Hello,

We make handling parts and sell them from a catalogue to small machine builders and training labs. We want to add a pneumatic rotary actuator that turns, flips and indexes workpieces through half a turn. We expect to sell 5,000 a year at a middle price.

It should give 5.3 N m at 0.5 MPa, swing 180 degrees, and let the user trim each end by 5 degrees either way. It must stand 1 MPa and run at up to 450 degrees a second. It has to stop a load carrying 0.4 J by itself. With air on, the shaft must rest at either end without turning play. At the middle of its key the shaft takes 98 N sideways, and along its axis 108 N towards the housing and 59 N away.

Our customers' machines have flat, crowded stations. Keep the housing within 90 mm wide, 45 mm high without the shaft and 220 mm long with its adjusters. Keep the mass under 2 kg. Hoses go to one end, and every adjustment is made from the other.

It must fit existing fixtures:
- shaft 15 g6 with a 5 x 5 x 25 key, ending 36 mm above the upper mounting face
- centring register 32 h9, 3 mm high, round the shaft
- two M10 threads 76 mm apart, which also pass M8 screws
- four M6 threads on 16 x 55 mm in both broad faces, and 5 mm dowels
- G 1/8 ports to ISO 228
- 4 mm round position switches on either side

It works indoors at 0 to 60 °C on filtered air. The shaft should arrive protected.

Regards

**Design reasoning**

## What the swing asks for

At 1 MPa the torque doubles to 10.6 N m, and that sizes the metal. Three load cases matter:

- **Running:** 5.3 N m at 0.5 MPa.
- **Braking:** the air keeps driving while the load is stopped, so the brake must absorb far more than 0.4 J.
- **Resting on a stop at 1 MPa:** all the air force goes into the stop, the teeth and the bearings.

## Two pistons on one pinion

| Layout | Sized at the limits | Result |
|---|---|---|
| Vane on the shaft | 42 mm of housing less two 7 mm bearings leaves a vane 28 mm high. At 80% efficiency it needs a 31.7 mm radius, which leaves 38 - 5 - 31.7 = 1.3 mm to the M10 threads | Wall too thin, and nowhere simple for trim and braking |
| One piston and rack | At a 14 mm pitch radius and 90% efficiency, a bore of about 33 mm. It fits | Full tooth load on the bearings all the way, and tooth backlash stays at the stops |
| Two pistons, racks on opposite sides | Two 25 mm bores | Chosen |

The two racks push as a couple, so the bearings carry little tooth load until the shaft is braked. At the end one piston rests on its stop and the other still pushes, which takes up the backlash.

The bores lie 40.4 mm apart. An M10 thread fits between them with 20.2 - 12.5 - 5 = 2.7 mm of wall on each side.

## Torque and teeth

Each piston has 491 mm². On a 12 mm pitch radius, 2 x 491 x 0.5 x 12 gives 5.89 N m. The target therefore needs 90% efficiency, so bores, seals and teeth are greased.

The pinion has 16 teeth of module 1.5. Its 27.3 mm tips pass down through the 28 mm bearing seat, so the shaft goes in from above. Half a turn takes 12 x π = 37.7 mm of stroke.

A tooth carries 491 N at 1 MPa. The rack is 15.2 mm wide at its crests, so the pinion tooth sees about 491 / (15.2 x 1.5 x 0.3) = 72 MPa. The flanks, though, press at 0.418 x √(523 x 200,000 / (18 x 4.1)) = 498 MPa. Annealed 303 starts to yield in line contact at about 400 MPa, so the racks need a harder non-magnetic steel or surface. The shaft, taken as a 12 mm bar to allow for the keyway, sees 31 MPa of torsion at 10.6 N m.

Two acetal rings guide each piston. With the mesh at the end of travel, one ring carries at most about 200 N, or 2.7 MPa on its projected area.

## The bearings work hardest at the ends of travel

On a stop, both tooth forces point the same way: 2 x 491 = 982 N, or 491 N on each bearing. The 98 N side load acts 22.8 mm above the upper bearing and adds 177 N there. That makes 668 N, against a static rating of about 2 kN for a 6902 bearing.

Downward thrust goes through the lower bearing onto a ledge only 0.8 mm thick, because the bearing must clear the pistons. With all 108 N at the ring's inner edge, 2 mm from the wall, the ledge bends at 23 MPa. Upward thrust goes into a retainer with four M4 screws, which also carries the 32 mm register.

## Stopping on air

A rubber bumper as the stop would be cheaper. But at rest the air would keep squeezing it, with 982 N at 1 MPa and 491 N at 0.5 MPa, so the end position would move with the pressure. So a 10 mm nose on each piston enters a lip seal and traps air, which leaves past an adjustable needle. Over these last 40 degrees at 1 MPa the drive adds 10.6 x 0.70 = 7.4 J, which the trapped air takes too.

The trapped air acts on 491 - 79 = 412 mm² and must hold both pistons: 982 N / 412 mm² = 2.4 MPa. Slowing the load adds 0.4 J / 8.4 mm = 48 N on average, less than the tenth of the 982 N that friction takes off. But that is the average, and the trapped air starts lower, so it peaks above the 24 bar that the adjuster cover is designed for. The peak must be worked out, and cover, gaskets and body checked for it. On the return stroke the seal lifts in its groove and lets air in.

An M10 x 1 set screw in line with each nose sets the end position. Five degrees is 1.05 mm, about one turn.

## Air without outside pipes

Each port feeds the chamber beside it and, through a passage in the body, the far chamber of the other piston. In the port cover one channel runs over the middle and the other under it, so they change sides without crossing. An inner plate closes them.

A 1.5 mm orifice at each port slows a runaway. At 450 degrees a second the pistons move at 94 mm/s and need 92 cm³/s, which is 52 m/s through the orifice. Air can pass several times faster, so the hoses need flow controls to keep to that speed.

There are no wires inside. A magnet in each piston works switches in grooves along the body.

## Materials and processes at 5,000 a year

| Piece | Material | Process | What it asks of the shape |
|---|---|---|---|
| Body | aluminium 6063-T6 | extruded, machined, anodised | bores, passages and switch grooves run full length |
| Adjuster cover | aluminium A356 | gravity die cast, machined | thick, sound walls for drilled airways |
| Port cover, inner plate | aluminium A380 | die cast, sealing faces milled | channels open towards the joint, drafted walls |
| Rack pistons | stainless 303 as drawn; 1 MPa needs a harder steel or surface | turned, milled, rack cut | rack and magnet slot open to the side; the steel is non-magnetic, so switches see the magnet |
| Pinion shaft | 42CrMo4 | turned, hobbed, hardened, ground | relief grooves beside the bearing shoulders |
| Bearing retainer | aluminium 6061-T6 | turned, drilled | round steps |
| Seal retainers | aluminium 5052-H32 | stamped | flat washer |
| Wear rings | acetal | injection moulded | split, to spring into the groove |
| Seals, gaskets | nitrile | moulded | gaskets flat on one side |
| Valve holders, needles | brass C360 | turned, nickel plated | small diameters in line |
| Shaft cap | LDPE | injection moulded | tapered bore |

Both covers stand 0.4 mm back from each mounting face, more than their screws' 0.2 mm of play, so they never lift the body off a fixture.

Bearings, key, magnets, push-on rings, stop screws, nuts, seal washers, O-rings, screws and plug balls are bought.

## Assembly and service

1. Seat the lower bearing and slide in the complete pistons, to opposite ends of their strokes.
2. Lower the shaft, with the upper bearing on it, between the racks.
3. Screw down the retainer.
4. Fit the two covers, complete with plate, valves and gaskets, with three M6 screws each.
5. Test for leaks, set the stops, press in the key and push on the cap.

The bores open at 20 degrees to 26.5 mm and widen to 26 mm past the pinion, so seal lips meet no sharp edge. For service, support the load and let out the air, also any that check valves at the ports shut in; each cover then comes off with its three screws.

## Check against the brief

| Target | Verdict |
|---|---|
| 5.3 N m at 0.5 MPa | To be tested; 5.89 N m before friction |
| 1 MPa | Not met yet: the racks' flanks are overloaded. To be proof tested with harder racks; the shaft is lightly stressed |
| 180 degrees, 5 degrees of trim | Met: 170 to 190 degrees |
| 450 degrees a second | To be tested |
| 0.4 J | Open until the trapped air's peak is worked out and the parts are checked for it; then to be tested, with the needles set for the load |
| No turning play at the ends | Met with air on, against up to 245 N x 12 mm = 2.9 N m at 0.5 MPa, less friction |
| Shaft loads | Met: 668 N on the upper bearing, rated at about 2 kN; 23 MPa in the ledge, which yields at about 170 MPa; 59 N upward is 15 N a screw |
| 90 x 45 x 220 mm | Met: 78 wide, 40 over the register, 191.4 with a stop screw backed out |
| Under 2 kg | Met by estimate: 1.6 to 1.7 kg, to be weighed |
| Fixtures, ports, switches | Met as drawn: shaft end 36 mm up, register 32 x 3 mm, threads on 76 and 16 x 55 mm, G 1/8, 4.3 mm switch grooves. Whether the switches sense the magnets is to be tested |
| Hoses at one end, adjusters at the other | Met |
| 0 to 60 °C, filtered air | Suits nitrile and lithium grease; to be tested |
| Shaft protected | Met by the cap |
| Middle price | Not costed; the many milled sealing faces are the risk |

Without air the shaft holds nothing, so an off-centre workpiece could swing down onto a hand. For every such load the catalogue and the manual must therefore demand a pilot-operated check valve with a hand release at each port, to shut the air in when the supply fails. These valves belong to the customer's machine, as the hoses do, so the model leaves the ports free. The buyer has yet to agree to this. Before release a test must show how long the seals then hold a load.

These weak spots stay open:
- The pinion room has no shaft seal, so the unit needs a clean place, which the buyer must confirm.
- The bearings clear the racks by only about 0.3 mm, and play in the wear rings can take 0.1 mm of it, so the body's height and bearing seats need close machining and their tolerances must be summed.
- The shaft can lift by about 0.15 mm, because the retainer must not pinch the bearings.
- The upper M6 threads keep 1.1 mm of wall to the retainer's recess, to be tried at full tightening torque.
- The shaft's foot must be supported when a hub is pressed on, to spare the ledge.

design.py (build123d, millimetres) builds the pieces and their assembly, and ends with product, the parts list, where each made piece names the folder of its shop programs. Its other words: bodies: what moves as one, the first standing still; joins: how the copies of a body hold; joints: a tree, each at 0 in the pose drawn; loose: taken away before the rest moves; flexible: thin and springy; stops: copies that meet at the end of a range; couples: gears, screws, belts and cables; order: each copy with the way it comes from, and how far; show: about six seconds of the product at work; stands: false if it is held, hung or bolted down; mounted: what a wall, door or bench holds; carries: the load of its use; yearly: how many are made in a year; spec: the ratings, loads, sizes and flows of such a product; drives: what moves each axis; tools: tool points with their payload. Part 1 of 2:

FILE: design.py
"""Compact double-rack pneumatic rotary actuator: size 40, 180 degrees, air cushions, 5.3 N m at 0.5 MPa."""

from math import acos, atan2, cos, degrees, hypot, pi, radians, sin, tan

from build123d import *


SIDES = (1, -1)  # right (piston and port A), left (piston and port B)
UP = (Align.CENTER, Align.CENTER, Align.MIN)
LEAD_IN = 0.3  # chamfer at the mouths of threads and seats
HEX_LAND, HEX_BEVEL_W = 0.1, 1.5  # the corners of hexagons are turned off at 30 degrees
HEX_BEVEL_H = HEX_BEVEL_W * tan(radians(30))
TAP_RUNOUT = 1.55  # pitches of drilled hole under a blind thread

# Threads: diameter, pitch
M2, M3, M4, M6, M10 = (2, 0.4), (3, 0.5), (4, 0.7), (6, 1), (10, 1.5)
STOP_THREAD = (10, 1)
VALVE_THREAD = (6, 0.5)
PORT_THREAD = (9.728, 0.907)

# Body
WIDTH, HEIGHT, BODY_L, BODY_EDGE = 78, 37, 145, 0.5
AXIS_Z = HEIGHT / 2
BORE_X = 20.2
BORE_D = 25  # H9, bored to their pitch within 0.02
MOUTH_D, MOUTH_ANGLE = 26.5, 20  # gathers a seal's free lip of 25.6
UNDERCUT_D, UNDERCUT_L, UNDERCUT_ANGLE = 26, 23, 14  # the lips pass clear of the pinion window's edges, and a ramp closes them again
MOUTH_L, UNDERCUT_RAMP = ((d - BORE_D) / 2 / tan(radians(angle)) for d, angle in ((MOUTH_D, MOUTH_ANGLE), (UNDERCUT_D, UNDERCUT_ANGLE)))
PASSAGE_X, PASSAGE_Z = WIDTH / 2 - 8.3, HEIGHT - 5.5  # the cushion valves stand in line with the passages
PASSAGE_D = 3
SWITCH_X, SWITCH_PITCH, SWITCH_D, SWITCH_MOUTH, SWITCH_LIP_R = 36.7, 13, 4.3, 3.2, 0.4  # C-slot for 4 mm round switches
FLUTE_W, FLUTE_DEPTH, FLUTE_R = 6.4, 2, 1.8  # along each side, between the switch grooves
MOUNT_PITCH = 76
MOUNT_SINK_D, MOUNT_SINK_DEPTH = 14, 8.6  # for ISO 4762 M8 heads
FIXING_GRID, FIXING_DEPTH = (16, 55), 7
PIN_D, PIN_DEPTH, PIN_SLOT = 5, 3.5, 2  # H9, for ISO 2338 dowels
TOP_PIN_FROM, TOP_PIN_ANGLE = 32.5, 135  # the slot takes a dowel from this radius outward
TOP_PIN_R = TOP_PIN_FROM + PIN_SLOT / 2
LOW_PIN_Y, LOW_PIN_PITCH = 20, 39.5
RECESS_D = 49
RECESS_DEPTH = 4.5
LEDGE_T, LEDGE_D = 0.8, 22  # carries the lower outer ring just clear of the bores, and bears 13 times the rated thrust
COVER_THREAD_DEPTH, RETAINER_THREAD_DEPTH = 12.5, 5.5  # the latter leaves 0.8 of wall to the bores

# Bearings 6902
BEARING_BORE, BEARING_D, BEARING_W, INNER_RING_D, SHIELD_D, RING_GAP = 15, 28, 7, 19.2, 24, 0.05
BEARING_SEAT_D = 28.02  # H7 once anodised: the outer rings push in and out by hand
UPPER_BEARING_Z = HEIGHT - LEDGE_T - BEARING_W

# Rack and pinion
MODULE, TEETH, PRESSURE_ANGLE, SHIFT, BACKLASH = 1.5, 16, 20, 0.1, 0.05
PINION_W, PINION_EDGE, ROOT_R, RACK_GAPS = 18, 1, 0.45, 13
PITCH_R, TOOTH_PITCH = MODULE * TEETH / 2, pi * MODULE
PINION_D = MODULE * (TEETH + 2 + 2 * SHIFT)
RACK_LINE = BORE_X - PITCH_R - SHIFT * MODULE  # from the piston's axis
SWING, SWING_TRIM = 180, 5
STROKE = PITCH_R * radians(SWING)

# Shaft and key (DIN 6885 A)
SHAFT_TOP, SHAFT_D, SHAFT_EDGE = 73, 14.99, 1  # 15 g6
SHAFT_FOOT, JOURNAL_D, JOURNAL_EDGE, SHOULDER_D = 0.5, 15.01, 0.5, 18  # upper journal 15 k5; the lower is g6, so that the shaft lifts out between the racks
JOURNAL_TOP = UPPER_BEARING_Z + BEARING_W
RELIEF_D, RELIEF_W = 14.5, 1  # run-out for the grinding wheel
CENTRE_D, CENTRE_ANGLE = 3, 60
KEY_W, KEY_L, KEY_EDGE, KEYWAY_DEPTH, KEY_FROM_TIP = 5, 25, 0.3, 3, 5
KEYWAY_W = 4.97  # P9: the key sits tight
KEY_Z, KEY_SEAT = SHAFT_TOP - KEY_FROM_TIP - KEY_L / 2, BEARING_BORE / 2 - KEYWAY_DEPTH

# Bearing retainer, from its underside
RETAINER_Z = HEIGHT - RECESS_DEPTH
RETAINER_D, RETAINER_T = RECESS_D - 0.2, RECESS_DEPTH - 0.1
BOSS_D, BOSS_TOP = 31.97, RECESS_DEPTH + 3  # centring boss 32 h9
RETAINER_BORE = 15.5
END_PLAY = 0.15  # the retainer never pinches the bearings
SEAT_DEPTH = JOURNAL_TOP + END_PLAY - RETAINER_Z
SEAT_RELIEF = 0.6  # clears the inner ring
PAN_CIRCLE_R, PAN_ANGLE = 20, 22
PAN_SINK_D, PAN_SEAT, PAN_HOLE_D = 7.5, 1.55, 4.5  # the seat keeps the heads under the mounting face
PAN_HEAD, PAN_L = (7, 2.6), 6  # JIS B 1111 M4

# Rack piston, from the middle of its rack toward its nose
PISTON_D, PISTON_HEAD, PISTON_EDGE = 24.4, 44.5, 0.5
NOSE_D, NOSE_TIP, NOSE_TIP_D, NOSE_TAPER = 10, 58, 8.4, 1.6
RACK_FLAT_L = 63
WEAR_FROM, WEAR_GROOVE_W, WEAR_ROOT_D = 33, 3.2, 22
SEAL_FROM, SEAL_GROOVE_W, SEAL_ROOT_D = 38.5, 4, 18
SEAL_TO = SEAL_FROM + SEAL_GROOVE_W
STUB_D, STUB_END = 14, 47.5
MAGNET_SLOT_W, MAGNET_SEAT = 4.2, 6.5  # the magnet is bonded in with epoxy, 0.1 a side
MAGNET_T, MAGNET_L, MAGNET_R = 4, 18, 12  # sunk under the skirt, 0.5 clear of the bore
WEAR_D, WEAR_W, WEAR_SPLIT = 24.8, 3, 1.2  # 0.1 a side clear of the bore, 0.2 proud of the skirt
SEAL_RETAINER_D, SEAL_RETAINER_BORE, SEAL_RETAINER_T = 24, 14.2, 1.5
PUSH_RING_D, PUSH_RING_RIM_D, PUSH_RING_T = 22.5, 18, 0.3
PUSH_RING_TEETH, PUSH_RING_NOTCH, PUSH_RING_RISE, PUSH_RING_BITE = 6, 3, 0.8, 0.12  # the teeth are drawn free

# Lip seals, drawn free
CUP_H, CUP_HEEL, CUP_LIP, CUP_FLARE, CUP_ROOT_W = 3.3, 1.5, 0.9, 0.3, 0.8
HEEL_PLAY = 0.2  # between a seal's heel and the face that slides past it

# Both covers, from the joint face outward; their y is the product's height
COVER_T, COVER_W, COVER_H, COVER_CORNER, COVER_EDGE = 16, 77.6, 36.2, 1, 0.4  # they stand back from both mounting faces
COVER_BREAK = 0.25  # the tumbled edge of the milled outer face
OUTER_DRAFT, INNER_DRAFT = 1.2, 3
SCREW_INSET, SCREW_HOLE_D = 5.5, 6.4  # hole to ISO 273 fine
SCREW_X = WIDTH / 2 - SCREW_INSET
NOTCH_W, NOTCH_DEPTH = 11.7, 6.5
CAP_SCREW_HEAD, CAP_SCREW_SOCKET, CAP_SCREW_L = (10, 6), (5, 3.3), 20  # ISO 4762 M6
KNURL_TEETH, KNURL_DEPTH = 36, 0.15  # straight, round the heads

# Gaskets and plate seal, drawn free and squeezed by 25%; faces, grooves, plate and pocket are milled within 0.02
CORD_W, CORD_H, CORD_EDGE, GROOVE_W, GROOVE_DEPTH = 1, 1.6, 0.25, 1.6, 1.2
GASKET_R, LOOP_R = (MOUTH_D + GROOVE_W) / 2, 2.95  # centre lines round the bore's mouth and round the passage
LOOP_REACH = hypot(PASSAGE_X - BORE_X, PASSAGE_Z - AXIS_Z)
LOOP_LEAN = degrees(atan2(PASSAGE_X - BORE_X, PASSAGE_Z - AXIS_Z))

# Adjuster cover; its thick walls carry air, so it is cast in a gravity die
PANEL_W, PANEL_H, PANEL_Z, PANEL_DEPTH = 19, 6, 5, 0.4
SCALLOP_H, SCALLOP_DEPTH, SCALLOP_L = 8.5, 2.3, 9  # in each side, from the outer face to the ball's boss
SPIGOT_D, SPIGOT_L = BORE_D - 0.1, 7.5
POCKET_D, POCKET_FLOOR = 13, 6  # takes the piston's nose: this wide at its mouth, and at its floor where the air comes in
THROAT_D = NOSE_D + 0.6  # between the two: backs the cushion seal's heel against 24 bar
CUSHION_GROOVE_D, CUSHION_GROOVE_W, CUSHION_HEEL = 16, 3.6, 2.6  # the nose is sealed for the last 40 degrees
CUSHION_SEAL_D = CUSHION_GROOVE_D - 0.5  # the cushion seal floats in its groove as a check valve
BYPASS_NOTCHES, BYPASS_W, BYPASS_DEPTH = 6, 2.5, 1  # across its rim, for the incoming air
CORE_W, CORE_FROM, CORE_TO, CORE_DEPTH, CORE_BOSS_R, CORE_CORNER = 19, 3.4, 24, 12.5, 16.3, 1.5  # lightening pocket between the spigots
AIRWAY_D, AIRWAY_PAST = 2.3, 0.5  # each drilling runs on past the axis of the one that it meets
AIRWAY_POINT = AIRWAY_D / 2 / tan(radians(70))  # of a 140 degree drill
FEED_DRILLING = 4  # from the joint face: passage to nose pocket
BLEED_X, BLEED_DRILLING = 28.3, 9.3  # chamber to needle
BLEED_Z = 12.3  # the bleed hole passes under the feed drillings, with 4 of metal between
AIR_HOLE_D = 1.8  # the bleed holes, and the holes from the body's passages and through the inner plate
BALL_D, BALL_SEAT_D, BALL_SEAT_DEPTH, BALL_SINK = 2.5, 2.45, 2.3, 1.35
VALVE_ROOM_DEPTH, VALVE_THREAD_DEPTH, NEEDLE_SEAT_D = 8.2, 6.2, 1
GLAND_D, GLAND_DEPTH, GLAND_W, O_CORD = 6.6, 2, 1.4, 1  # O-rings squeezed by 20%
GLAND_MOUTH_D, GLAND_MOUTH_ANGLE = 7.2, 60  # gathers the free O-ring of 7

# Stop screws
STOP_L, STOP_SOCKET = 25, (5, 6)  # length and socket depth
STOP_END = STROKE / 2 + NOSE_TIP + STOP_L - BODY_L / 2  # from the joint face
WASHER_D, WASHER_T = 18, 2
WASHER_WEB_D, WASHER_LIP_D, WASHER_LIP_T = 12.4, 8.6, 0.6  # the lip reaches the thread's root of 8.77
WASHER_BEAD_D, WASHER_BEAD = 11, 0.25  # 116 mm3 of rubber fill the 104 round the thread and its chamfers
STOP_NUT = (14, 5)  # across flats, height
STOP_NUT_TURNS = (0, -25)

# Cushion valves, from the cover's outer face
HOLDER_AF, HOLDER_HEAD, HOLDER_TURN = 7, 3.2, -20
HOLDER_FLANGE_D, HOLDER_FLANGE_T = 8.5, 0.7  # 52 MPa on its bare, milled seat at 1 N m; the needle's nut takes 0.3 N m
HOLDER_L, HOLDER_NECK_D, HOLDER_BORE, HOLDER_SHOULDER = 5.4, 5, 3.6, -0.3  # six turns of thread, as on a small fitting: 18 MPa of shear at 1 N m
HOLDER_LAND_D, HOLDER_LAND = GLAND_D - 0.1, GLAND_DEPTH - GLAND_W  # keeps the O-ring past the gland's lead-in
NEEDLE_TOP, NEEDLE_SOCKET = 9.8, (1.5, 1.8)
NEEDLE_PILOT_D, NEEDLE_PILOT_DEPTH = 1.55, 2.4
NEEDLE_IN, NEEDLE_OUT = 0.75, 1  # travel to the seat, and to the holder's shoulder
COLLAR_D, COLLAR_LAND, NEEDLE_GROOVE_D, NEEDLE_NECK_D, NEEDLE_NECK_W = 3.45, 0.7, 2, 2.3, 1.4
STEM_D, STEM_CONE = 2.2, 0.6
POINT_ROOT_D, POINT_D, POINT_L = 1.05, 0.85, 3  # a taper of 1 in 15 opens 0.05 mm2 a turn
COLLAR_TOP = HOLDER_SHOULDER - NEEDLE_OUT
COLLAR_FOOT = COLLAR_TOP - 2 * COLLAR_LAND - GLAND_W
POINT_FROM = NEEDLE_IN - VALVE_ROOM_DEPTH + POINT_L * (POINT_ROOT_D - NEEDLE_SEAT_D) / (POINT_ROOT_D - POINT_D)
NEEDLE_NUT = (5.5, 2.4)  # ISO 4032 M3

# Port cover and inner plate, as seen from the port face, where port A is on the left
PLATE_T, WINDOW_DEPTH = 3.3, 4.5
PLATE_W, PLATE_PLAY = 73.6, 0.4
PLATE_H, PLATE_CORNER, RIM_CORNER = 32.8, 0.6, 4.2
LOBE_R = 15.7  # the plate's rim round each gasket
TAB_FROM, TAB_TOP, TAB_H = 25.2, 36.2, 8.8  # the plate's ears lie in windows of the cover's rim
TAB_X, TAB_W = (PLATE_W / 2 + TAB_FROM) / 2, PLATE_W / 2 - TAB_FROM
LEAD_CORNER = 1.6  # of the grooves that pass the switches and their leads
PORT_X, PORT_DRILL_D, PORT_THREAD_DEPTH, PORT_DEPTH = 23.5, 8.8, 8.8, 10.2  # 7.4 of full thread and a bottoming tap's lead, for ISO 16030 studs
ORIFICE_D = 1.5  # the orifices cap the speed
FEED_X, FEED_Z = 21.2, 16.8
CHANNEL_W, CHANNEL_DEPTH, CHANNEL_PITCH, CHANNEL_BEND = 2.4, 1.2, 6.2, 3
DEEP_CORE, DEEP_END = 7, 5  # channels and pockets go this deep, but not round the ports
PORT_CORES = [(9.8, FEED_Z, 12.8, CHANNEL_W), (12.5, 31, 13, 5.5), (12, 4.3, 22, 2.6), (33.8, AXIS_Z, 2.8, 6)]  # each side: x, y, width, height
WELL_D, WELL_L = 18, 6.5  # the plate's spigots, hollow for the pistons' stubs
PLATE_SCREW_HEAD, PLATE_SCREW_L, PLATE_THREAD_DEPTH = (4, 1.6), 6, 5.2  # ISO 7045 M2
PLATE_SCREW_HOLE_D, PLATE_SINK_D, PLATE_SINK_DEPTH = 2.4, 4.5, 1.8

# Shaft cap, from its mouth; it sits over shaft and key together
CAP_L, CAP_D, CAP_WALL, CAP_OFFSET = 40.5, 19.2, 1, 1.15
CAP_BORE, CAP_DRAFT = 17.5, 0.5  # drawn free: the soft wall springs 0.25 oval over shaft and key
CAP_FLANGE_D, CAP_FLANGE_T = 21.4, 0.9
CAP_RIBS, CAP_RIB_PITCH, CAP_RIB_W, CAP_RIB_H = 6, 1.7, 1.1, 0.35

# Places that several pieces share
ADJUSTER_END = Plane((0, -BODY_L / 2, 0), (1, 0, 0), (0, -1, 0))
PORT_END = Plane((0, BODY_L / 2, 0), (-1, 0, 0), (0, 1, 0))
KEYWAY = Plane((0, KEY_SEAT, KEY_Z), (0, 0, 1), (0, 1, 0))
BORES = [(side * BORE_X, AXIS_Z) for side in SIDES]
PASSAGES = [(side * PASSAGE_X, PASSAGE_Z) for side in SIDES]
SWITCH_GROOVES = [(side * SWITCH_X, AXIS_Z + way * SWITCH_PITCH / 2) for side in SIDES for way in SIDES]
COVER_SCREWS = [(0, HEIGHT - SCREW_INSET), *((side * SCREW_X, SCREW_INSET) for side in SIDES)]
MOUNTS = [(0, way * MOUNT_PITCH / 2) for way in SIDES]
FIXINGS = [(side * FIXING_GRID[0] / 2, way * FIXING_GRID[1] / 2) for way in SIDES for side in SIDES]
PAN_SCREWS = [(side * PAN_CIRCLE_R * sin(radians(PAN_ANGLE)), way * PAN_CIRCLE_R * cos(radians(PAN_ANGLE))) for way in SIDES for side in SIDES]
TOP_PIN = (TOP_PIN_R * cos(radians(TOP_PIN_ANGLE)), TOP_PIN_R * sin(radians(TOP_PIN_ANGLE)))
LOW_PIN, LOW_SLOT = (0, LOW_PIN_Y), (0, LOW_PIN_Y - LOW_PIN_PITCH)
GASKET_PLACES = [Location((side * BORE_X, AXIS_Z), -side * LOOP_LEAN) for side in SIDES]
BLEEDS = [(side * BLEED_X, BLEED_Z) for side in SIDES]
PORTS = [(side * PORT_X, AXIS_Z) for side in SIDES]
FEEDS = [(side * FEED_X, FEED_Z) for side in SIDES]
PLATE_SCREW = (0, FEED_Z)

# Each channel joins a port and its near chamber to the passage on the other side: A over the middle, B under it
OVER, UNDER, OUTSIDE, INSIDE = FEED_Z + CHANNEL_PITCH, FEED_Z - CHANNEL_PITCH, FEED_X + CHANNEL_PITCH, FEED_X - CHANNEL_PITCH
CHANNEL_A = [FEEDS[1], (-FEED_X, OVER), (PASSAGE_X - PASSAGE_Z + OVER, OVER), PASSAGES[0]]
CHANNEL_B = [FEEDS[0], (FEED_X, UNDER + CHANNEL_BEND), (FEED_X - CHANNEL_BEND, UNDER), (CHANNEL_BEND - OUTSIDE, UNDER),
             (-OUTSIDE, UNDER + CHANNEL_BEND), (-OUTSIDE, PASSAGE_Z - PASSAGE_X + OUTSIDE), PASSAGES[1]]
DEEP_RUNS = [[(-INSIDE, OVER), (INSIDE, OVER)], [(PASSAGE_X - DEEP_END, PASSAGE_Z - DEEP_END), PASSAGES[0]],  # where they are clear of the ports
             [(FEED_X - CHANNEL_BEND / 2, UNDER + CHANNEL_BEND / 2), *CHANNEL_B[2:4]], [(-OUTSIDE, PASSAGE_Z - DEEP_END), *CHANNEL_B[5:]]]
MIDDLE_FIELD = [(-INSIDE, FEED_Z), (INSIDE, FEED_Z)]


def lean(height):
    """How far a cover's sides have drawn in at that height over the joint face."""
    return height * tan(radians(OUTER_DRAFT))


def inner_lean(depth):
    """How far a cast pocket's walls have drawn in at that depth."""
    return depth * tan(radians(INNER_DRAFT))


# The adjuster cover's ball-plugged drillings: the mouth, and the point where each meets the next airway
TOP_DRILLINGS = [((side * x, AXIS_Z + COVER_H / 2 - lean(z), z), (side * x, end, z))
                 for x, z, end in ((PASSAGE_X, FEED_DRILLING, AXIS_Z), (BLEED_X, BLEED_DRILLING, BLEED_Z)) for side in SIDES]
SIDE_DRILLINGS = [((side * (COVER_W / 2 - lean(FEED_DRILLING)), AXIS_Z, FEED_DRILLING), (side * (BORE_X + POCKET_D / 2), AXIS_Z, FEED_DRILLING))
                  for side in SIDES]
DRILLINGS = [(Plane(mouth, z_dir=Vector(mouth) - Vector(end)), (Vector(mouth) - Vector(end)).length) for mouth, end in TOP_DRILLINGS + SIDE_DRILLINGS]


# ---------------------------------------------------------------- sketches and features


def half_section(*points):
    """The outline (radius, z) of a round piece."""
    with BuildSketch(Plane.XZ) as outline:
        Polygon(*points, align=None)
    return outline.sketch


def tapped_hole(thread, depth):
    """A blind tapped hole with its lead-in, at the current locations."""
    d, pitch = thread
    CounterSinkHole(d / 2, d / 2 + LEAD_IN, depth, 90)
    Hole((d - pitch) / 2, depth + TAP_RUNOUT * pitch)


def hex_socket(top, socket):
    """A key's socket (across flats, depth) in the end at that height."""
    with BuildSketch(Plane.XY.offset(top)) as outline:
        RegularPolygon(socket[0] / 2, 6, major_radius=False)
    extrude(outline.sketch, -socket[1], mode=Mode.SUBTRACT)


def centre_hole(end, way):
    """The outline points of a lathe centre in a shaft's end, from the axis outward."""
    return [(0, end + way * CENTRE_D / 2 / tan(radians(CENTRE_ANGLE / 2))), (CENTRE_D / 2, end)]


def body_section(bore_d, stock=0):
    """The extrusion: two bores, two air passages, four switch grooves, two flutes; stock lies on the top face."""
    with BuildSketch() as profile:
        Rectangle(WIDTH, HEIGHT + stock, align=(Align.CENTER, Align.MIN))
        chamfer(profile.vertices().group_by(Axis.Y)[0], BODY_EDGE)
        chamfer(profile.vertices().group_by(Axis.Y)[-1], BODY_EDGE + stock)
        with Locations(SWITCH_GROOVES):
            Circle(SWITCH_D / 2, mode=Mode.SUBTRACT)
        with Locations((0, AXIS_Z)), GridLocations(WIDTH, SWITCH_PITCH, 2, 2):
            Rectangle(WIDTH - 2 * SWITCH_X, SWITCH_MOUTH, mode=Mode.SUBTRACT)
        fillet([v for v in profile.vertices() if abs(v.X) > SWITCH_X and abs(v.Y - AXIS_Z) < SWITCH_PITCH], SWITCH_LIP_R)
        with Locations([(side * WIDTH / 2, AXIS_Z) for side in SIDES]):
            RectangleRounded(2 * FLUTE_DEPTH, FLUTE_W, FLUTE_R, mode=Mode.SUBTRACT)
        with Locations(BORES):
            Circle(bore_d / 2, mode=Mode.SUBTRACT)
        with Locations(PASSAGES):
            Circle(PASSAGE_D / 2, mode=Mode.SUBTRACT)
    return profile.sketch


def gasket_band(width):
    """A ring round the bore with a loop toward +y round the passage."""
    with BuildSketch() as band:
        with Locations((0, LOOP_REACH / 2)):
            SlotCenterToCenter(LOOP_REACH, 2 * LOOP_R + width, rotation=90)
            SlotCenterToCenter(LOOP_REACH, 2 * LOOP_R - width, rotation=90, mode=Mode.SUBTRACT)
        Circle(GASKET_R + width / 2)
        Circle(GASKET_R - width / 2, mode=Mode.SUBTRACT)
    return band.sketch


def gasket_grooves(width=GROOVE_W):
    with BuildSketch() as grooves:
        band = gasket_band(width)
        with Locations(GASKET_PLACES):
            add(band)
    return grooves.sketch


def tracks(paths, width):
    """Round-ended strips along the paths."""
    with BuildSketch() as strips:
        for path in paths:
            for start, end in zip(path, path[1:]):
                SlotCenterPoint((Vector(start) + Vector(end)) / 2, end, width)
    return strips.sketch


def plate_seal_band(width):
    """One web of cord round both channels and the field between them."""
    with BuildSketch() as band:
        add(tracks([CHANNEL_A, CHANNEL_B], CHANNEL_PITCH + width))
        with Locations(PLATE_SCREW):  # fills the gussets where the cords meet
            Rectangle(2 * FEED_X + CHANNEL_PITCH + width, 2 * CHANNEL_PITCH - 2 * CHANNEL_BEND)
            Rectangle(2 * FEED_X + CHANNEL_PITCH + width, CHANNEL_PITCH, align=(Align.CENTER, Align.MIN))
            Rectangle(OUTSIDE, 2 * CHANNEL_PITCH, align=(Align.MAX, Align.CENTER))
        add(tracks([CHANNEL_A, CHANNEL_B, MIDDLE_FIELD], CHANNEL_PITCH - width), mode=Mode.SUBTRACT)
    return band.sketch


def screw_notches(width):
    """Room round the three cover screws, open to the nearest edges."""
    with BuildSketch() as notches:
        with Locations(Vector(COVER_SCREWS[0]) + (0, width / 2)):
            SlotCenterToCenter(width, width, rotation=90)
        with Locations([(side * (SCREW_X + width), SCREW_INSET - width) for side in SIDES]):
            RectangleRounded(3 * width, 3 * width, width / 2)
    return notches.sketch


def lead_grooves():
    """The switch grooves as they run on through the port end."""
    with BuildSketch() as grooves:
        with Locations((0, AXIS_Z)), GridLocations(WIDTH, SWITCH_PITCH, 2, 2):
            RectangleRounded(WIDTH - 2 * SWITCH_X + SWITCH_D, SWITCH_D, LEAD_CORNER)
    return grooves.sketch


def u_cup(inner_d, outer_d, inner_play, outer_play, outer_flare=CUP_FLARE):
    """A lip seal between two diameters, its heel on z = 0 and its lips toward the pressure."""
    inner, outer, middle = inner_d / 2 - CUP_FLARE, outer_d / 2 + outer_flare, (inner_d + outer_d) / 4
    return half_section(
        (inner_d / 2 + inner_play, 0), (outer_d / 2 - outer_play, 0), (outer, CUP_H), (outer - CUP_LIP, CUP_H),
        (middle + CUP_ROOT_W / 2, CUP_HEEL), (middle - CUP_ROOT_W / 2, CUP_HEEL), (inner + CUP_LIP, CUP_H), (inner, CUP_H))


def tooth_gap():
    """One involute gap of the pinion, about +x."""
    angle = radians(PRESSURE_ANGLE)
    base, root, past = PITCH_R * cos(angle), PITCH_R - (1.25 - SHIFT) * MODULE, PINION_D / 2 + LEAD_IN
    half = (TOOTH_PITCH / 2 - 2 * SHIFT * MODULE * tan(angle) + BACKLASH) / (2 * PITCH_R) - (tan(angle) - angle)

    def flank(r, side):
        roll = acos(min(base / r, 1))
        return Vector(r, 0).rotate(Axis.Z, side * degrees(half + tan(roll) - roll))

    with BuildSketch() as gap:
        with BuildLine():
            for side in SIDES:
                Spline([flank(base + (past - base) * (k / 6) ** 2, side) for k in range(7)])
            Polyline(flank(base, 1), flank(root, 1), flank(root, -1), flank(base, -1))
            Line(flank(past, 1), flank(past, -1))
        make_face()
        fillet(gap.vertices().group_by(Axis.X)[0], ROOT_R)
    return gap.sketch


# ---------------------------------------------------------------- housing


def undercut():
    """The widening of a bore where it passes the pinion."""
    half, foot = UNDERCUT_L / 2, UNDERCUT_L / 2 + UNDERCUT_RAMP
    with BuildPart() as room:
        revolve(half_section((0, -foot), (BORE_D / 2, -foot), (UNDERCUT_D / 2, -half), (UNDERCUT_D / 2, half), (BORE_D / 2, foot), (0, foot)), Axis.Z)
    return room.part


def make_body():
    top, bottom, recess = Plane.XY.offset(HEIGHT), Plane((0, 0, 0), (-1, 0, 0), (0, 0, -1)), Plane.XY.offset(RETAINER_Z)
    with BuildPart() as body:
        extrude(Plane.XZ * body_section(BORE_D), BODY_L / 2, both=True)
        for end in (ADJUSTER_END, PORT_END):
            with Locations(end), Locations(BORES):
                CounterSinkHole(BORE_D / 2, MOUTH_D / 2, MOUTH_L, 2 * MOUTH_ANGLE)
            with Locations(end), Locations(COVER_SCREWS):
                tapped_hole(M6, COVER_THREAD_DEPTH)
        with Locations(Plane.XZ), Locations(BORES):
            add(undercut(), mode=Mode.SUBTRACT)
        with Locations(top):
            Hole(RECESS_D / 2, RECESS_DEPTH)
            chamfer(body.edges(Select.LAST).group_by(Axis.Z)[-1], LEAD_IN / 2)
            Hole(LEDGE_D / 2)
            with Locations(MOUNTS):
                CounterSinkHole(M10[0] / 2, M10[0] / 2 + LEAD_IN, HEIGHT, 90)
        with Locations(recess):
            CounterSinkHole(BEARING_SEAT_D / 2, BEARING_SEAT_D / 2 + LEAD_IN, RETAINER_Z - LEDGE_T, 90)  # H7 for both bearings
            with Locations(PAN_SCREWS):
                tapped_hole(M4, RETAINER_THREAD_DEPTH)
        with Locations(top, bottom), Locations(FIXINGS):
            tapped_hole(M6, FIXING_DEPTH)
        with Locations(MOUNTS):
            Hole(MOUNT_SINK_D / 2, MOUNT_SINK_DEPTH)
        with Locations(LOW_PIN):
            Hole(PIN_D / 2, PIN_DEPTH)
        for face, place, angle in ((top, TOP_PIN, TOP_PIN_ANGLE), (bottom, LOW_SLOT, 90)):
            with BuildSketch(face), Locations(place):
                SlotCenterToCenter(PIN_SLOT, PIN_D, rotation=angle)
            extrude(amount=-PIN_DEPTH, mode=Mode.SUBTRACT)
    return body.part


def from_outside(stock):
    """A cover's outer face as cast, looking in."""
    return Plane((0, 0, COVER_T + stock), (-1, 0, 0), (0, 0, -1))


def cover_block(stock=0):
    """The outside that both covers share; stock lies on the joint face and on the outer face."""
    with BuildPart() as block:
        with BuildSketch(Plane.XY.offset(-stock)), Locations((0, AXIS_Z)):
            RectangleRounded(COVER_W + 2 * lean(stock), COVER_H + 2 * lean(stock), COVER_CORNER)
        extrude(amount=COVER_T + 2 * stock, taper=OUTER_DRAFT)
        if not stock:
            fillet(block.edges().group_by(Axis.Z)[-1], COVER_BREAK)
        with BuildSketch(from_outside(stock)):
            add(screw_notches(NOTCH_W + 2 * inner_lean(stock)))
        extrude(amount=NOTCH_DEPTH + stock, taper=INNER_DRAFT, mode=Mode.SUBTRACT)
    return block.part


def spigot(length, taper=0):
    """Rises inside a gasket and pilots in a bore."""
    tip = SPIGOT_D / 2 - length * tan(radians(taper))
    with BuildPart() as pilot:
        revolve(half_section((0, -length), (tip - LEAD_IN, -length), (tip, LEAD_IN - length), (SPIGOT_D / 2, 0), (0, 0)), Axis.Z)
    return pilot.part


def adjuster_block(stock=0):
    """The adjuster cover's outside, with its sunk panel and the scallops that run into the lower screws' notches."""
    with BuildPart() as block:
        add(cover_block(stock))
        with BuildSketch(from_outside(stock)), Locations((0, PANEL_Z)):
            RectangleRounded(PANEL_W, PANEL_H, COVER_EDGE)
        extrude(amount=PANEL_DEPTH + stock, mode=Mode.SUBTRACT)
        top, grown = AXIS_Z + SCALLOP_H / 2, 2 * inner_lean(stock)
        for foot, depth in ((AXIS_Z - SCALLOP_H / 2, SCALLOP_L), (SCREW_INSET, NOTCH_DEPTH)):
            with BuildSketch(from_outside(stock)), Locations([(side * COVER_W / 2, (foot + top) / 2) for side in SIDES]):
                RectangleRounded(2 * SCALLOP_DEPTH + grown, top - foot + grown, COVER_CORNER)
            extrude(amount=depth + stock, taper=INNER_DRAFT, mode=Mode.SUBTRACT)
    return block.part


def adjuster_casting(stock=0):
    """The adjuster cover without its spigots and holes."""
    with BuildPart() as casting:
        add(adjuster_block(stock))
        with BuildSketch(Plane.XY.offset(-stock)) as core:
            with Locations((0, (CORE_FROM + CORE_TO) / 2)):
                Rectangle(CORE_W, CORE_TO - CORE_FROM)
            with Locations(BORES):
                Circle(CORE_BOSS_R, mode=Mode.SUBTRACT)
            fillet(core.vertices(), CORE_CORNER)
            if stock:
                offset(amount=inner_lean(stock))
        extrude(amount=CORE_DEPTH + stock, taper=INNER_DRAFT, mode=Mode.SUBTRACT)
    return casting.part


def make_adjuster_cover():
    outside = Plane.XY.offset(COVER_T)
    with BuildPart() as cover:
        add(adjuster_casting())
        extrude(gasket_grooves(), GROOVE_DEPTH, mode=Mode.SUBTRACT)
        with Locations(BORES):
            add(spigot(SPIGOT_L))
        with Locations(Plane((0, 0, -SPIGOT_L), (-1, 0, 0), (0, 0, -1))):
            with Locations(BORES):
                CounterSinkHole(POCKET_D / 2, POCKET_D / 2 + LEAD_IN, SPIGOT_L - CUSHION_HEEL, 90)
                Hole(THROAT_D / 2, SPIGOT_L + POCKET_FLOOR)
            for places, end in ((BLEEDS, BLEED_DRILLING), (PASSAGES, FEED_DRILLING)):
                with Locations(places):
                    Hole(AIR_HOLE_D / 2, SPIGOT_L + end)
        for z, d in ((-CUSHION_HEEL, CUSHION_GROOVE_D), (POCKET_FLOOR, POCKET_D)):  # the seal's groove, and the air's way round the nose
            with BuildSketch(Plane.XY.offset(z)), Locations(BORES):
                Circle(d / 2)
            extrude(amount=-CUSHION_GROOVE_W, mode=Mode.SUBTRACT)
        with Locations(outside), Locations(BORES):
            CounterSinkHole(STOP_THREAD[0] / 2, STOP_THREAD[0] / 2 + LEAD_IN / 2, COVER_T, 90)
        with Locations(outside), Locations(PASSAGES):  # gland, thread, valve room and the needle's seat
            CounterSinkHole(GLAND_D / 2, GLAND_MOUTH_D / 2, GLAND_DEPTH, GLAND_MOUTH_ANGLE)
            Hole(VALVE_THREAD[0] / 2, VALVE_THREAD_DEPTH)
            Hole((VALVE_THREAD[0] - VALVE_THREAD[1]) / 2, VALVE_ROOM_DEPTH)
            Hole(NEEDLE_SEAT_D / 2, COVER_T - FEED_DRILLING)
        with Locations(COVER_SCREWS):
            Hole(SCREW_HOLE_D / 2)
        for mouth, depth in DRILLINGS:
            with Locations(mouth):
                Hole(AIRWAY_D / 2, depth + AIRWAY_PAST)
                with Locations((0, 0, -depth - AIRWAY_PAST - AIRWAY_POINT)):
                    Cone(0, AIRWAY_D / 2, AIRWAY_POINT, align=UP, mode=Mode.SUBTRACT)
                CounterSinkHole(BALL_SEAT_D / 2, BALL_SEAT_D / 2 + LEAD_IN, BALL_SEAT_DEPTH, 90)
    return cover.part


def port_block(stock=0):
    """The port cover's outside."""
    with BuildPart() as block:
        add(cover_block(stock))
        extrude(Plane.XY.offset(-stock) * lead_grooves(), COVER_T + 2 * stock, taper=-OUTER_DRAFT, mode=Mode.SUBTRACT)
    return block.part


def port_casting(stock=0, skim=0):
    """The port cover before its holes; skim is the stock on the floors of the pocket and the seal's groove."""
    floor, play = Plane.XY.offset(PLATE_T - skim), PLATE_PLAY + inner_lean(stock)
    with BuildPart() as casting:
        add(port_block(stock))
        with BuildSketch(Plane.XY.offset(-stock)) as pocket:
            with Locations((0, AXIS_Z)):
                Rectangle(PLATE_W + 2 * play, PLATE_H + 2 * play)
            with Locations([(side * TAB_X, HEIGHT) for side in SIDES]):
                Rectangle(TAB_W + 2 * play, AXIS_Z)
            fillet(pocket.vertices().group_by(Axis.Y)[0], RIM_CORNER)
            fillet([v for v in pocket.vertices() if abs(v.X) < TAB_FROM], COVER_EDGE)
        extrude(amount=PLATE_T - skim + stock, taper=INNER_DRAFT, mode=Mode.SUBTRACT)
        with BuildSketch(floor), Locations([(side * TAB_X, TAB_TOP) for side in SIDES]):  # the windows run on behind the ears
            Rectangle(TAB_W + 2 * (PLATE_PLAY - inner_lean(PLATE_T - skim)), TAB_H, align=(Align.CENTER, Align.MIN))
        extrude(amount=WINDOW_DEPTH - PLATE_T + skim, taper=INNER_DRAFT, mode=Mode.SUBTRACT)
        extrude(floor * plate_seal_band(GROOVE_W), GROOVE_DEPTH, mode=Mode.SUBTRACT)
        extrude(floor * tracks([CHANNEL_A, CHANNEL_B], CHANNEL_W), CHANNEL_DEPTH + skim, mode=Mode.SUBTRACT)
        with BuildSketch(floor):
            add(tracks(DEEP_RUNS, CHANNEL_W))
            for x, y, width, height in PORT_CORES:
                with Locations([(side * x, y) for side in SIDES]):
                    RectangleRounded(width, height, COVER_CORNER)
        extrude(amount=DEEP_CORE + skim, taper=INNER_DRAFT, mode=Mode.SUBTRACT)
    return casting.part


def make_port_cover():
    with BuildPart() as cover:
        add(port_casting())
        with Locations(Plane.XY.offset(COVER_T)), Locations(PORTS):
            CounterSinkHole(PORT_THREAD[0] / 2, PORT_THREAD[0] / 2 + LEAD_IN, PORT_THREAD_DEPTH, 90)
            Hole(PORT_DRILL_D / 2, PORT_DEPTH)
        with Locations(FEEDS):
            Hole(ORIFICE_D / 2)
        with Locations(COVER_SCREWS):
            Hole(SCREW_HOLE_D / 2)
        with Locations(Plane((*PLATE_SCREW, PLATE_T), z_dir=(0, 0, -1))):
            tapped_hole(M2, PLATE_THREAD_DEPTH)
    return cover.part


def plate_slab(stock=0, skim=0):
    """The inner plate's outline; stock lies on the face toward the cover, skim on that toward the body."""
    with BuildPart() as slab:
        with BuildSketch(Plane.XY.offset(-skim)):
            with Locations((0, AXIS_Z)):
                Rectangle(2 * SWITCH_X - SWITCH_D, PLATE_H)
            with Locations([(side * TAB_X, TAB_TOP - TAB_H / 2) for side in SIDES]):
                RectangleRounded(TAB_W, TAB_H, PLATE_CORNER)
            with Locations(BORES):
                Circle(LOBE_R)
            add(screw_notches(SCREW_HOLE_D), mode=Mode.SUBTRACT)
        extrude(amount=skim + PLATE_T + stock)
        draft(slab.faces().filter_by(Axis.Z, reverse=True), Plane.XY.offset(PLATE_T), -OUTER_DRAFT)
    return slab.part


def plate_casting(stock=0, skim=0):
    with BuildPart() as casting:
        add(plate_slab(stock, skim))
        extrude(Plane.XY.offset(-skim) * gasket_grooves(), GROOVE_DEPTH, mode=Mode.SUBTRACT)
        with Locations(BORES):
            add(spigot(WELL_L, INNER_DRAFT))
        with Locations(Plane.XY.offset(-WELL_L)), Locations(BORES):
            Cone(WELL_D / 2, WELL_D / 2 - WELL_L * tan(radians(INNER_DRAFT)), WELL_L, align=UP, mode=Mode.SUBTRACT)
    return casting.part


def make_inner_plate():
    with BuildPart() as plate:
        add(plate_casting())
        with Locations(FEEDS + PASSAGES):
            Hole(AIR_HOLE_D / 2)
        with Locations(Plane((*PLATE_SCREW, 0), z_dir=(0, 0, -1))):
            CounterBoreHole(PLATE_SCREW_HOLE_D / 2, PLATE_SINK_D / 2, PLATE_SINK_DEPTH)
    return plate.part


def make_bearing_retainer():
    rim, boss, bore, seat = RETAINER_D / 2, BOSS_D / 2, RETAINER_BORE / 2, BEARING_SEAT_D / 2
    with BuildPart() as retainer:
        revolve(half_section(
            (seat, 0), (rim, 0), (rim, RETAINER_T), (boss, RETAINER_T), (boss, BOSS_TOP), (bore, BOSS_TOP),
            (bore, SEAT_DEPTH + SEAT_RELIEF), (LEDGE_D / 2, SEAT_DEPTH + SEAT_RELIEF), (LEDGE_D / 2, SEAT_DEPTH), (seat, SEAT_DEPTH)), Axis.Z)
        circles = retainer.edges().filter_by(GeomType.CIRCLE)
        levels = circles.group_by(Axis.Z)
        chamfer({*levels[0], *levels[-1], *circles.group_by(SortBy.RADIUS)[-1]}, LEAD_IN)
        with Locations(Plane.XY.offset(RETAINER_T)), Locations(PAN_SCREWS):
            CounterBoreHole(PAN_HOLE_D / 2, PAN_SINK_D / 2, RETAINER_T - PAN_SEAT)
    return retainer.part


# ---------------------------------------------------------------- drive


def make_pinion_shaft():
    low, high = LEDGE_T + BEARING_W, UPPER_BEARING_Z
    under, over = AXIS_Z - PINION_W / 2, AXIS_Z + PINION_W / 2
    journal, relief, shoulder, tip, end = JOURNAL_D / 2, RELIEF_D / 2, SHOULDER_D / 2, PINION_D / 2, SHAFT_D / 2
    with BuildPart() as shaft:
        revolve(half_section(
            *centre_hole(SHAFT_FOOT, 1), (end - JOURNAL_EDGE, SHAFT_FOOT), (end, SHAFT_FOOT + JOURNAL_EDGE),
            (end, low - RELIEF_W), (relief, low - RELIEF_W), (relief, low), (shoulder, low), (shoulder, under),
            (tip - PINION_EDGE, under), (tip, under + PINION_EDGE), (tip, over - PINION_EDGE), (tip - PINION_EDGE, over),
            (shoulder, over), (shoulder, high), (relief, high), (relief, high + RELIEF_W), (journal, high + RELIEF_W),
            (journal, JOURNAL_TOP), (end, JOURNAL_TOP + RELIEF_W), (end, SHAFT_TOP - SHAFT_EDGE), (end - SHAFT_EDGE, SHAFT_TOP),
            *reversed(centre_hole(SHAFT_TOP, -1))), Axis.Z)
        gap = tooth_gap()
        with BuildSketch(Plane.XY.offset(under)), PolarLocations(0, TEETH, start_angle=180 / TEETH):
            add(gap)
        extrude(amount=PINION_W, mode=Mode.SUBTRACT)
        with BuildSketch(KEYWAY):
            SlotOverall(KEY_L, KEYWAY_W)
        extrude(amount=KEY_W, mode=Mode.SUBTRACT)
    return shaft.part


def make_rack_piston():
    """Nose toward +z, rack toward -x."""
    skirt, seat, stub, edge = PISTON_D / 2, SEAL_ROOT_D / 2, STUB_D / 2, PISTON_EDGE
    wear_middle = WEAR_FROM + WEAR_GROOVE_W / 2
    crest, root = RACK_LINE + MODULE, RACK_LINE - 1.25 * MODULE
    wide, narrow = (TOOTH_PITCH / 4 + BACKLASH / 2 + (x - RACK_LINE) * tan(radians(PRESSURE_ANGLE)) for x in (crest, root))
    with BuildPart() as piston:
        revolve(half_section(
            *centre_hole(-STUB_END, 1), (stub - edge, -STUB_END), (stub, edge - STUB_END), (stub, -SEAL_TO),
            (seat - LEAD_IN, -SEAL_TO), (seat, LEAD_IN - SEAL_TO), (seat, -SEAL_FROM), (skirt - LEAD_IN, -SEAL_FROM), (skirt, LEAD_IN - SEAL_FROM),
            (skirt, PISTON_HEAD - edge), (skirt - edge, PISTON_HEAD), (NOSE_D / 2, PISTON_HEAD),
            (NOSE_D / 2, NOSE_TIP - NOSE_TAPER), (NOSE_TIP_D / 2, NOSE_TIP), (0, NOSE_TIP)), Axis.Z)
        with BuildSketch(Plane.XZ):  # grooves for the wear rings and the nose end's seal
            with Locations([(WEAR_ROOT_D / 2, way * wear_middle) for way in SIDES]):
                Rectangle(skirt, WEAR_GROOVE_W, align=(Align.MIN, Align.CENTER))
            with Locations((seat, SEAL_FROM)):
                Rectangle(skirt, SEAL_GROOVE_W, align=Align.MIN)
        revolve(axis=Axis.Z, mode=Mode.SUBTRACT)
        with BuildSketch(Plane.XZ):  # the rack's flat and gaps, and the magnet's slot in the back
            with Locations((-crest, 0)):
                Rectangle(skirt, RACK_FLAT_L, align=(Align.MAX, Align.CENTER))
            with GridLocations(0, TOOTH_PITCH, 1, RACK_GAPS):
                Polygon((-crest, -wide), (-root, -narrow), (-root, narrow), (-crest, wide), align=None)
            with Locations((MAGNET_SEAT, 0)):
                Rectangle(skirt, MAGNET_SLOT_W, align=(Align.MIN, Align.CENTER))
        extrude(amount=skirt, both=True, mode=Mode.SUBTRACT)
    return piston.part


def make_wear_ring():
    with BuildPart() as band:
        with BuildSketch():
            Circle(WEAR_D / 2)
            Circle(WEAR_ROOT_D / 2, mode=Mode.SUBTRACT)
            Rectangle(WEAR_SPLIT, WEAR_D, align=(Align.CENTER, Align.MIN), mode=Mode.SUBTRACT)
        extrude(amount=WEAR_W)
    return band.part


def make_seal_retainer():
    with BuildPart() as washer:
        Cylinder(SEAL_RETAINER_D / 2, SEAL_RETAINER_T, align=UP)
        Hole(SEAL_RETAINER_BORE / 2)
    return washer.part


# ---------------------------------------------------------------- seals, valves and cap


def make_piston_seal():
    with BuildPart() as seal:
        revolve(u_cup(SEAL_ROOT_D, BORE_D, 0, HEEL_PLAY), Axis.Z)
    return seal.part


def make_cushion_seal():
    """Trapped air presses the lip on the nose and the heel on the groove's wall; incoming air lifts the heel, and passes round the rim and through its notches."""
    with BuildPart() as seal:
        revolve(u_cup(NOSE_D, CUSHION_SEAL_D, HEEL_PLAY, 0, outer_flare=0), Axis.Z)
        with BuildSketch(Plane.XY.offset(CUP_H)), PolarLocations(CUSHION_SEAL_D / 2, BYPASS_NOTCHES):
            Rectangle((CUSHION_SEAL_D - NOSE_D) / 2, BYPASS_W)
        extrude(amount=-BYPASS_DEPTH, mode=Mode.SUBTRACT)
    return seal.part


def make_gasket():
    with BuildPart() as gasket:
        extrude(gasket_band(CORD_W), CORD_H)
        chamfer(gasket.faces().sort_by(Axis.Z)[0].edges(), CORD_EDGE)
    return gasket.part


def make_plate_seal():
    """Its chamfered side lies toward the port cover."""
    with BuildPart() as seal:
        extrude(plate_seal_band(CORD_W), CORD_H)
        chamfer(seal.faces().sort_by(Axis.Z)[-1].edges(), CORD_EDGE)
    return seal.part


def hexagon(across_flats, height, both_ends=True):
    """A hexagon on z = 0 with its corners turned off."""
    face = across_flats / 2 - HEX_LAND
    ends = [(height, -HEX_BEVEL_H), (0, HEX_BEVEL_H)] if both_ends else [(height, -HEX_BEVEL_H)]
    with BuildPart() as blank:
        with BuildSketch():
            RegularPolygon(across_flats / 2, 6, major_radius=False)
        extrude(amount=height)
        for z, rise in ends:
            revolve(half_section((face, z), (face + HEX_BEVEL_W, z + rise), (face + HEX_BEVEL_W, z)), Axis.Z, mode=Mode.SUBTRACT)
    return blank.part


def make_valve_holder():
    thread, neck, land, flange = VALVE_THREAD[0] / 2, HOLDER_NECK_D / 2, HOLDER_LAND_D / 2, HOLDER_FLANGE_D / 2
    with BuildPart() as holder:
        add(hexagon(HOLDER_AF, HOLDER_HEAD, both_ends=False))
        revolve(half_section(
            (0, -HOLDER_L), (thread - LEAD_IN, -HOLDER_L), (thread, LEAD_IN - HOLDER_L), (thread, -GLAND_DEPTH),
            (neck, -GLAND_DEPTH), (neck, -HOLDER_LAND), (land, -HOLDER_LAND), (land, 0),
            (flange, 0), (flange, HOLDER_FLANGE_T), (0, HOLDER_FLANGE_T)), Axis.Z)
        Hole(M3[0] / 2)
        with Locations(Plane((0, 0, -HOLDER_L), z_dir=(0, 0, -1))):
            CounterSinkHole(HOLDER_BORE / 2, HOLDER_BORE / 2 + LEAD_IN / 2, HOLDER_L + HOLDER_SHOULDER, CENTRE_ANGLE)
    return holder.part


def make_cushion_needle():
    thread, neck, collar, groove, stem = M3[0] / 2, NEEDLE_NECK_D / 2, COLLAR_D / 2, NEEDLE_GROOVE_D / 2, STEM_D / 2
    with BuildPart() as needle:
        revolve(half_section(
            (0, POINT_FROM - POINT_L), (POINT_D / 2, POINT_FROM - POINT_L), (POINT_ROOT_D / 2, POINT_FROM), (stem, POINT_FROM + STEM_CONE),
            (stem, COLLAR_FOOT), (collar, COLLAR_FOOT), (collar, COLLAR_FOOT + COLLAR_LAND), (groove, COLLAR_FOOT + COLLAR_LAND),
            (groove, COLLAR_TOP - COLLAR_LAND), (collar, COLLAR_TOP - COLLAR_LAND), (collar, COLLAR_TOP),
            (neck, COLLAR_TOP), (neck, COLLAR_TOP + NEEDLE_NECK_W), (thread, COLLAR_TOP + NEEDLE_NECK_W),
            (thread, NEEDLE_TOP - LEAD_IN), (thread - LEAD_IN, NEEDLE_TOP), (0, NEEDLE_TOP)), Axis.Z)
        with Locations((0, 0, NEEDLE_TOP)):
            Hole(NEEDLE_PILOT_D / 2, NEEDLE_PILOT_DEPTH)
        hex_socket(NEEDLE_TOP, NEEDLE_SOCKET)
    return needle.part


def make_shaft_cap():
    wall, depth = CAP_D / 2, CAP_L - CAP_WALL
    with BuildPart() as cap:
        revolve(half_section(
            (CAP_BORE / 2 + LEAD_IN, 0), (CAP_FLANGE_D / 2, 0), (CAP_FLANGE_D / 2, CAP_FLANGE_T), (wall, CAP_FLANGE_T),
            (wall, CAP_L), (0, CAP_L), (0, depth), (CAP_BORE / 2 - depth * tan(radians(CAP_DRAFT)), depth), (CAP_BORE / 2, LEAD_IN)), Axis.Z)
        with BuildSketch(Plane.XZ):  # grip ribs
            with Locations([(wall, CAP_L - CAP_RIB_W / 2 - k * CAP_RIB_PITCH) for k in range(CAP_RIBS)]):
                Polygon((0, -CAP_RIB_W / 2), (CAP_RIB_H, -CAP_RIB_W / 4), (CAP_RIB_H, CAP_RIB_W / 4), (0, CAP_RIB_W / 2), align=None)
        revolve(axis=Axis.Z)
    return cap.part


# ---------------------------------------------------------------- bought parts


def ring(bore, outside, width, edge=0):
    with BuildPart() as part:
        Cylinder(outside / 2, width, align=UP)
        if edge:
            chamfer(part.edges().filter_by(GeomType.CIRCLE), edge)
        Hole(bore / 2)
    return part.part


def make_bearing_inner_ring():
    return ring(BEARING_BORE, INNER_RING_D, BEARING_W)


def make_bearing_outer_ring():
    with BuildPart() as outer:
        add(ring(SHIELD_D, BEARING_D, BEARING_W, LEAD_IN))
        with Locations((0, 0, LEAD_IN)):
            add(ring(INNER_RING_D + 2 * RING_GAP, SHIELD_D, BEARING_W - 2 * LEAD_IN))
    return outer.part


def make_key():
    with BuildPart() as key:
        with BuildSketch():
            SlotOverall(KEY_L, KEY_W)
        extrude(amount=KEY_W)
        chamfer(key.edges().filter_by(Plane.XY), KEY_EDGE)
    return key.part


def make_magnet():
    with BuildPart() as magnet:
        with BuildSketch():
            Circle(MAGNET_R)
            with Locations((MAGNET_SEAT, 0)):
                Rectangle(MAGNET_R, MAGNET_L, align=(Align.MIN, Align.CENTER), mode=Mode.INTERSECT)
        extrude(amount=MAGNET_T / 2, both=True)
    return magnet.part


def make_push_on_ring():
    bite, rim, outside = STUB_D / 2 - PUSH_RING_BITE, PUSH_RING_RIM_D / 2, PUSH_RING_D / 2
    with BuildPart() as clip:
        revolve(half_section(
            (bite, PUSH_RING_RISE), (rim, 0), (outside, 0), (outside, PUSH_RING_T), (rim, PUSH_RING_T), (bite, PUSH_RING_RISE + PUSH_RING_T)), Axis.Z)
        with PolarLocations(STUB_D / 2, PUSH_RING_TEETH):
            Hole(PUSH_RING_NOTCH / 2)
    return clip.part


def shank(thread, length):
    """A screw's shank, from z = 0 downward."""
    r, point = thread[0] / 2, 0.6 * thread[1]
    return half_section((0, -length), (r - point, -length), (r, point - length), (r, 0), (0, 0))

def make_cover_screw():
    d, height = CAP_SCREW_HEAD
    with BuildPart() as screw:
        Cylinder(d / 2, height, align=UP)
        chamfer(screw.edges().sort_by(Axis.Z)[-1], d / 20)
        with BuildSketch(), PolarLocations(d / 2, KNURL_TEETH):
            RegularPolygon(KNURL_DEPTH, 4)
        extrude(amount=height, mode=Mode.SUBTRACT)
        revolve(shank(M6, CAP_SCREW_L), Axis.Z)
        hex_socket(height, CAP_SCREW_SOCKET)
    return screw.part


def pan_screw(thread, length, head):
    d, height = head
    with BuildPart() as screw:
        Cylinder(d / 2, height, align=UP)
        fillet(screw.edges().sort_by(Axis.Z)[-1], 0.6 * height)
        revolve(shank(thread, length), Axis.Z)
        for plane in (Plane.XZ, Plane.YZ):  # cross recess
            with BuildSketch(plane):
                Polygon((-0.1 * d, 0.3 * height), (0.1 * d, 0.3 * height), (0.3 * d, height), (-0.3 * d, height), align=None)
            extrude(amount=0.07 * d, both=True, mode=Mode.SUBTRACT)
    return screw.part


def make_retainer_screw():
    return pan_screw(M4, PAN_L, PAN_HEAD)


def make_plate_screw():
    return pan_screw(M2, PLATE_SCREW_L, PLATE_SCREW_HEAD)


def make_stop_screw():
    with BuildPart() as screw:
        revolve(shank(STOP_THREAD, STOP_L), Axis.Z)
        chamfer(screw.edges().filter_by(GeomType.CIRCLE).sort_by(Axis.Z)[-1], 0.6 * STOP_THREAD[1])
        hex_socket(0, STOP_SOCKET)
    return screw.part


def nut(thread, size):
    with BuildPart() as part:
        add(hexagon(*size))
        Hole(thread[0] / 2)
    return part.part


def make_stop_nut():
    return nut(STOP_THREAD, STOP_NUT)


def make_needle_nut():
    return nut(M3, NEEDLE_NUT)


def make_seal_washer():
    return ring(WASHER_WEB_D, WASHER_D, WASHER_T, LEAD_IN)


def make_seal_washer_lip():
    bore, bead, web = WASHER_LIP_D / 2, WASHER_BEAD_D / 2, WASHER_WEB_D / 2
    with BuildPart() as lip:
        revolve(half_section(
            (bore, (WASHER_T - WASHER_LIP_T) / 2), (bead, -WASHER_BEAD), (web, 0),
            (web, WASHER_T), (bead, WASHER_T + WASHER_BEAD), (bore, (WASHER_T + WASHER_LIP_T) / 2)), Axis.Z)
    return lip.part


def make_plug_ball():
    with BuildPart() as ball:
        Sphere(BALL_D / 2)
    return ball.part


def o_ring(bore):
    with BuildPart() as seal:
        Torus((bore + O_CORD) / 2, O_CORD / 2)
    return seal.part


def make_holder_o_ring():
    return o_ring(HOLDER_NECK_D)


def make_needle_o_ring():
    return o_ring(NEEDLE_GROOVE_D)



if __name__ == "__main__":
    flip = Rot(180, 0, 0)
    near, far = Location(ADJUSTER_END), Location(PORT_END)
    pistons = [Location(Plane((side * BORE_X, side * STROKE / 2, AXIS_Z), (side, 0, 0), (0, -1, 0))) for side in SIDES]
    bearings = [Pos(0, 0, z) for z in (LEDGE_T, UPPER_BEARING_Z)]
    stops = [near * Pos(x, y) for x, y in BORES]
    valves = [near * Pos(x, y, COVER_T) for x, y in PASSAGES]
    ends = [piston * turn for piston in pistons for turn in (Location(), flip)]

    def copies(piece, places, shift=Location()):
        return [place * shift * piece for place in places]

    assembly = Compound(children=[
        Location() * make_body(),  # Body-1
        near * make_adjuster_cover(),  # Adjuster cover-1
        far * make_port_cover(),  # Port cover-1
        far * make_inner_plate(),  # Inner plate-1
        far * Pos(0, 0, PLATE_T + GROOVE_DEPTH - CORD_H) * make_plate_seal(),  # Plate seal-1
        far * Pos(*PLATE_SCREW, PLATE_SINK_DEPTH) * flip * make_plate_screw(),  # Plate screw-1
        *copies(make_gasket(), [end * place for end in (near, far) for place in GASKET_PLACES], Pos(Z=GROOVE_DEPTH - CORD_H)),  # Gasket
        *copies(make_cover_screw(), [end * Pos(x, y) for end in (near, far) for x, y in COVER_SCREWS], Pos(Z=COVER_T - NOTCH_DEPTH)),  # Cover screw
        Location() * make_pinion_shaft(),  # Pinion shaft-1
        Location(KEYWAY) * make_key(),  # Key-1
        Pos(0, CAP_OFFSET, RETAINER_Z + BOSS_TOP) * make_shaft_cap(),  # Shaft cap-1
        *copies(make_bearing_inner_ring(), bearings),  # Bearing inner ring
        *copies(make_bearing_outer_ring(), bearings),  # Bearing outer ring
        Pos(0, 0, RETAINER_Z) * make_bearing_retainer(),  # Bearing retainer-1
        *copies(make_retainer_screw(), [Pos(x, y, RETAINER_Z + PAN_SEAT) for x, y in PAN_SCREWS]),  # Retainer screw
        *copies(make_rack_piston(), pistons),  # Rack piston
        *copies(make_magnet(), pistons),  # Magnet
        *copies(make_wear_ring(), ends, Pos(Z=WEAR_FROM + (WEAR_GROOVE_W - WEAR_W) / 2)),  # Wear ring
        *copies(make_piston_seal(), ends, Pos(Z=SEAL_FROM)),  # Piston seal
        *copies(make_seal_retainer(), pistons, flip * Pos(Z=SEAL_TO)),  # Seal retainer
        *copies(make_push_on_ring(), pistons, flip * Pos(Z=SEAL_TO + SEAL_RETAINER_T)),  # Push-on ring
        *copies(make_cushion_seal(), stops, flip * Pos(Z=CUSHION_HEEL)),  # Cushion seal
        *copies(make_stop_screw(), stops, Pos(Z=STOP_END)),  # Stop screw
        *copies(make_seal_washer(), stops, Pos(Z=COVER_T)),  # Seal washer
        *copies(make_seal_washer_lip(), stops, Pos(Z=COVER_T)),  # Seal washer lip
        *copies(make_stop_nut(), [stop * Rot(Z=turn) for stop, turn in zip(stops, STOP_NUT_TURNS)], Pos(Z=COVER_T + WASHER_T)),  # Stop nut
        *copies(make_valve_holder(), valves, Rot(Z=HOLDER_TURN)),  # Valve holder
        *copies(make_cushion_needle(), valves),  # Cushion needle
        *copies(make_needle_nut(), valves, Pos(Z=HOLDER_HEAD)),  # Needle nut
        *copies(make_holder_o_ring(), valves, Pos(Z=-HOLDER_LAND - GLAND_W / 2)),  # Holder O-ring
        *copies(make_needle_o_ring(), valves, Pos(Z=(COLLAR_TOP + COLLAR_FOOT) / 2)),  # Needle O-ring
        *copies(make_plug_ball(), [near * Location(mouth) for mouth, _ in DRILLINGS], Pos(Z=-BALL_SINK)),  # Plug ball
    ])


def named(piece, *numbers):
    return [f"{piece}-{n}" for n in numbers]


def put(pieces, way, travel):
    return {"put": pieces, "from": way, "travel": travel}


FRONT, BACK, ABOVE = [0, -1, 0], [0, 1, 0], [0, 0, 1]
FACE_Y = BODY_L / 2 + COVER_T
HALVES = [(1, "A", 1), (2, "B", -1)]  # copy number, letter, side
TRIM_TURN = 360 * PITCH_R * radians(SWING_TRIM) / STOP_THREAD[1]
NEEDLE_SHUT, NEEDLE_OPEN = 360 * NEEDLE_IN / M3[1], -360 * NEEDLE_OUT / M3[1]
SEAL_WASHER = "thread seal washer M10, 18 x 2, nitrile bonded in steel"
RUBBER = {"material": "rubber NBR", "finish": "black rubber"}
COVER_PAINT = "#9c968b paint"
BORE_GREASE, TOOTH_GREASE = "lithium grease NLGI 2", "lithium grease NLGI 2 with molybdenum disulphide"


def thread_on(male, thread, start, end, at=(0, 0)):
    return {"male": male, "d": thread[0], "pitch": thread[1], "from": [*at, start], "to": [*at, end]}
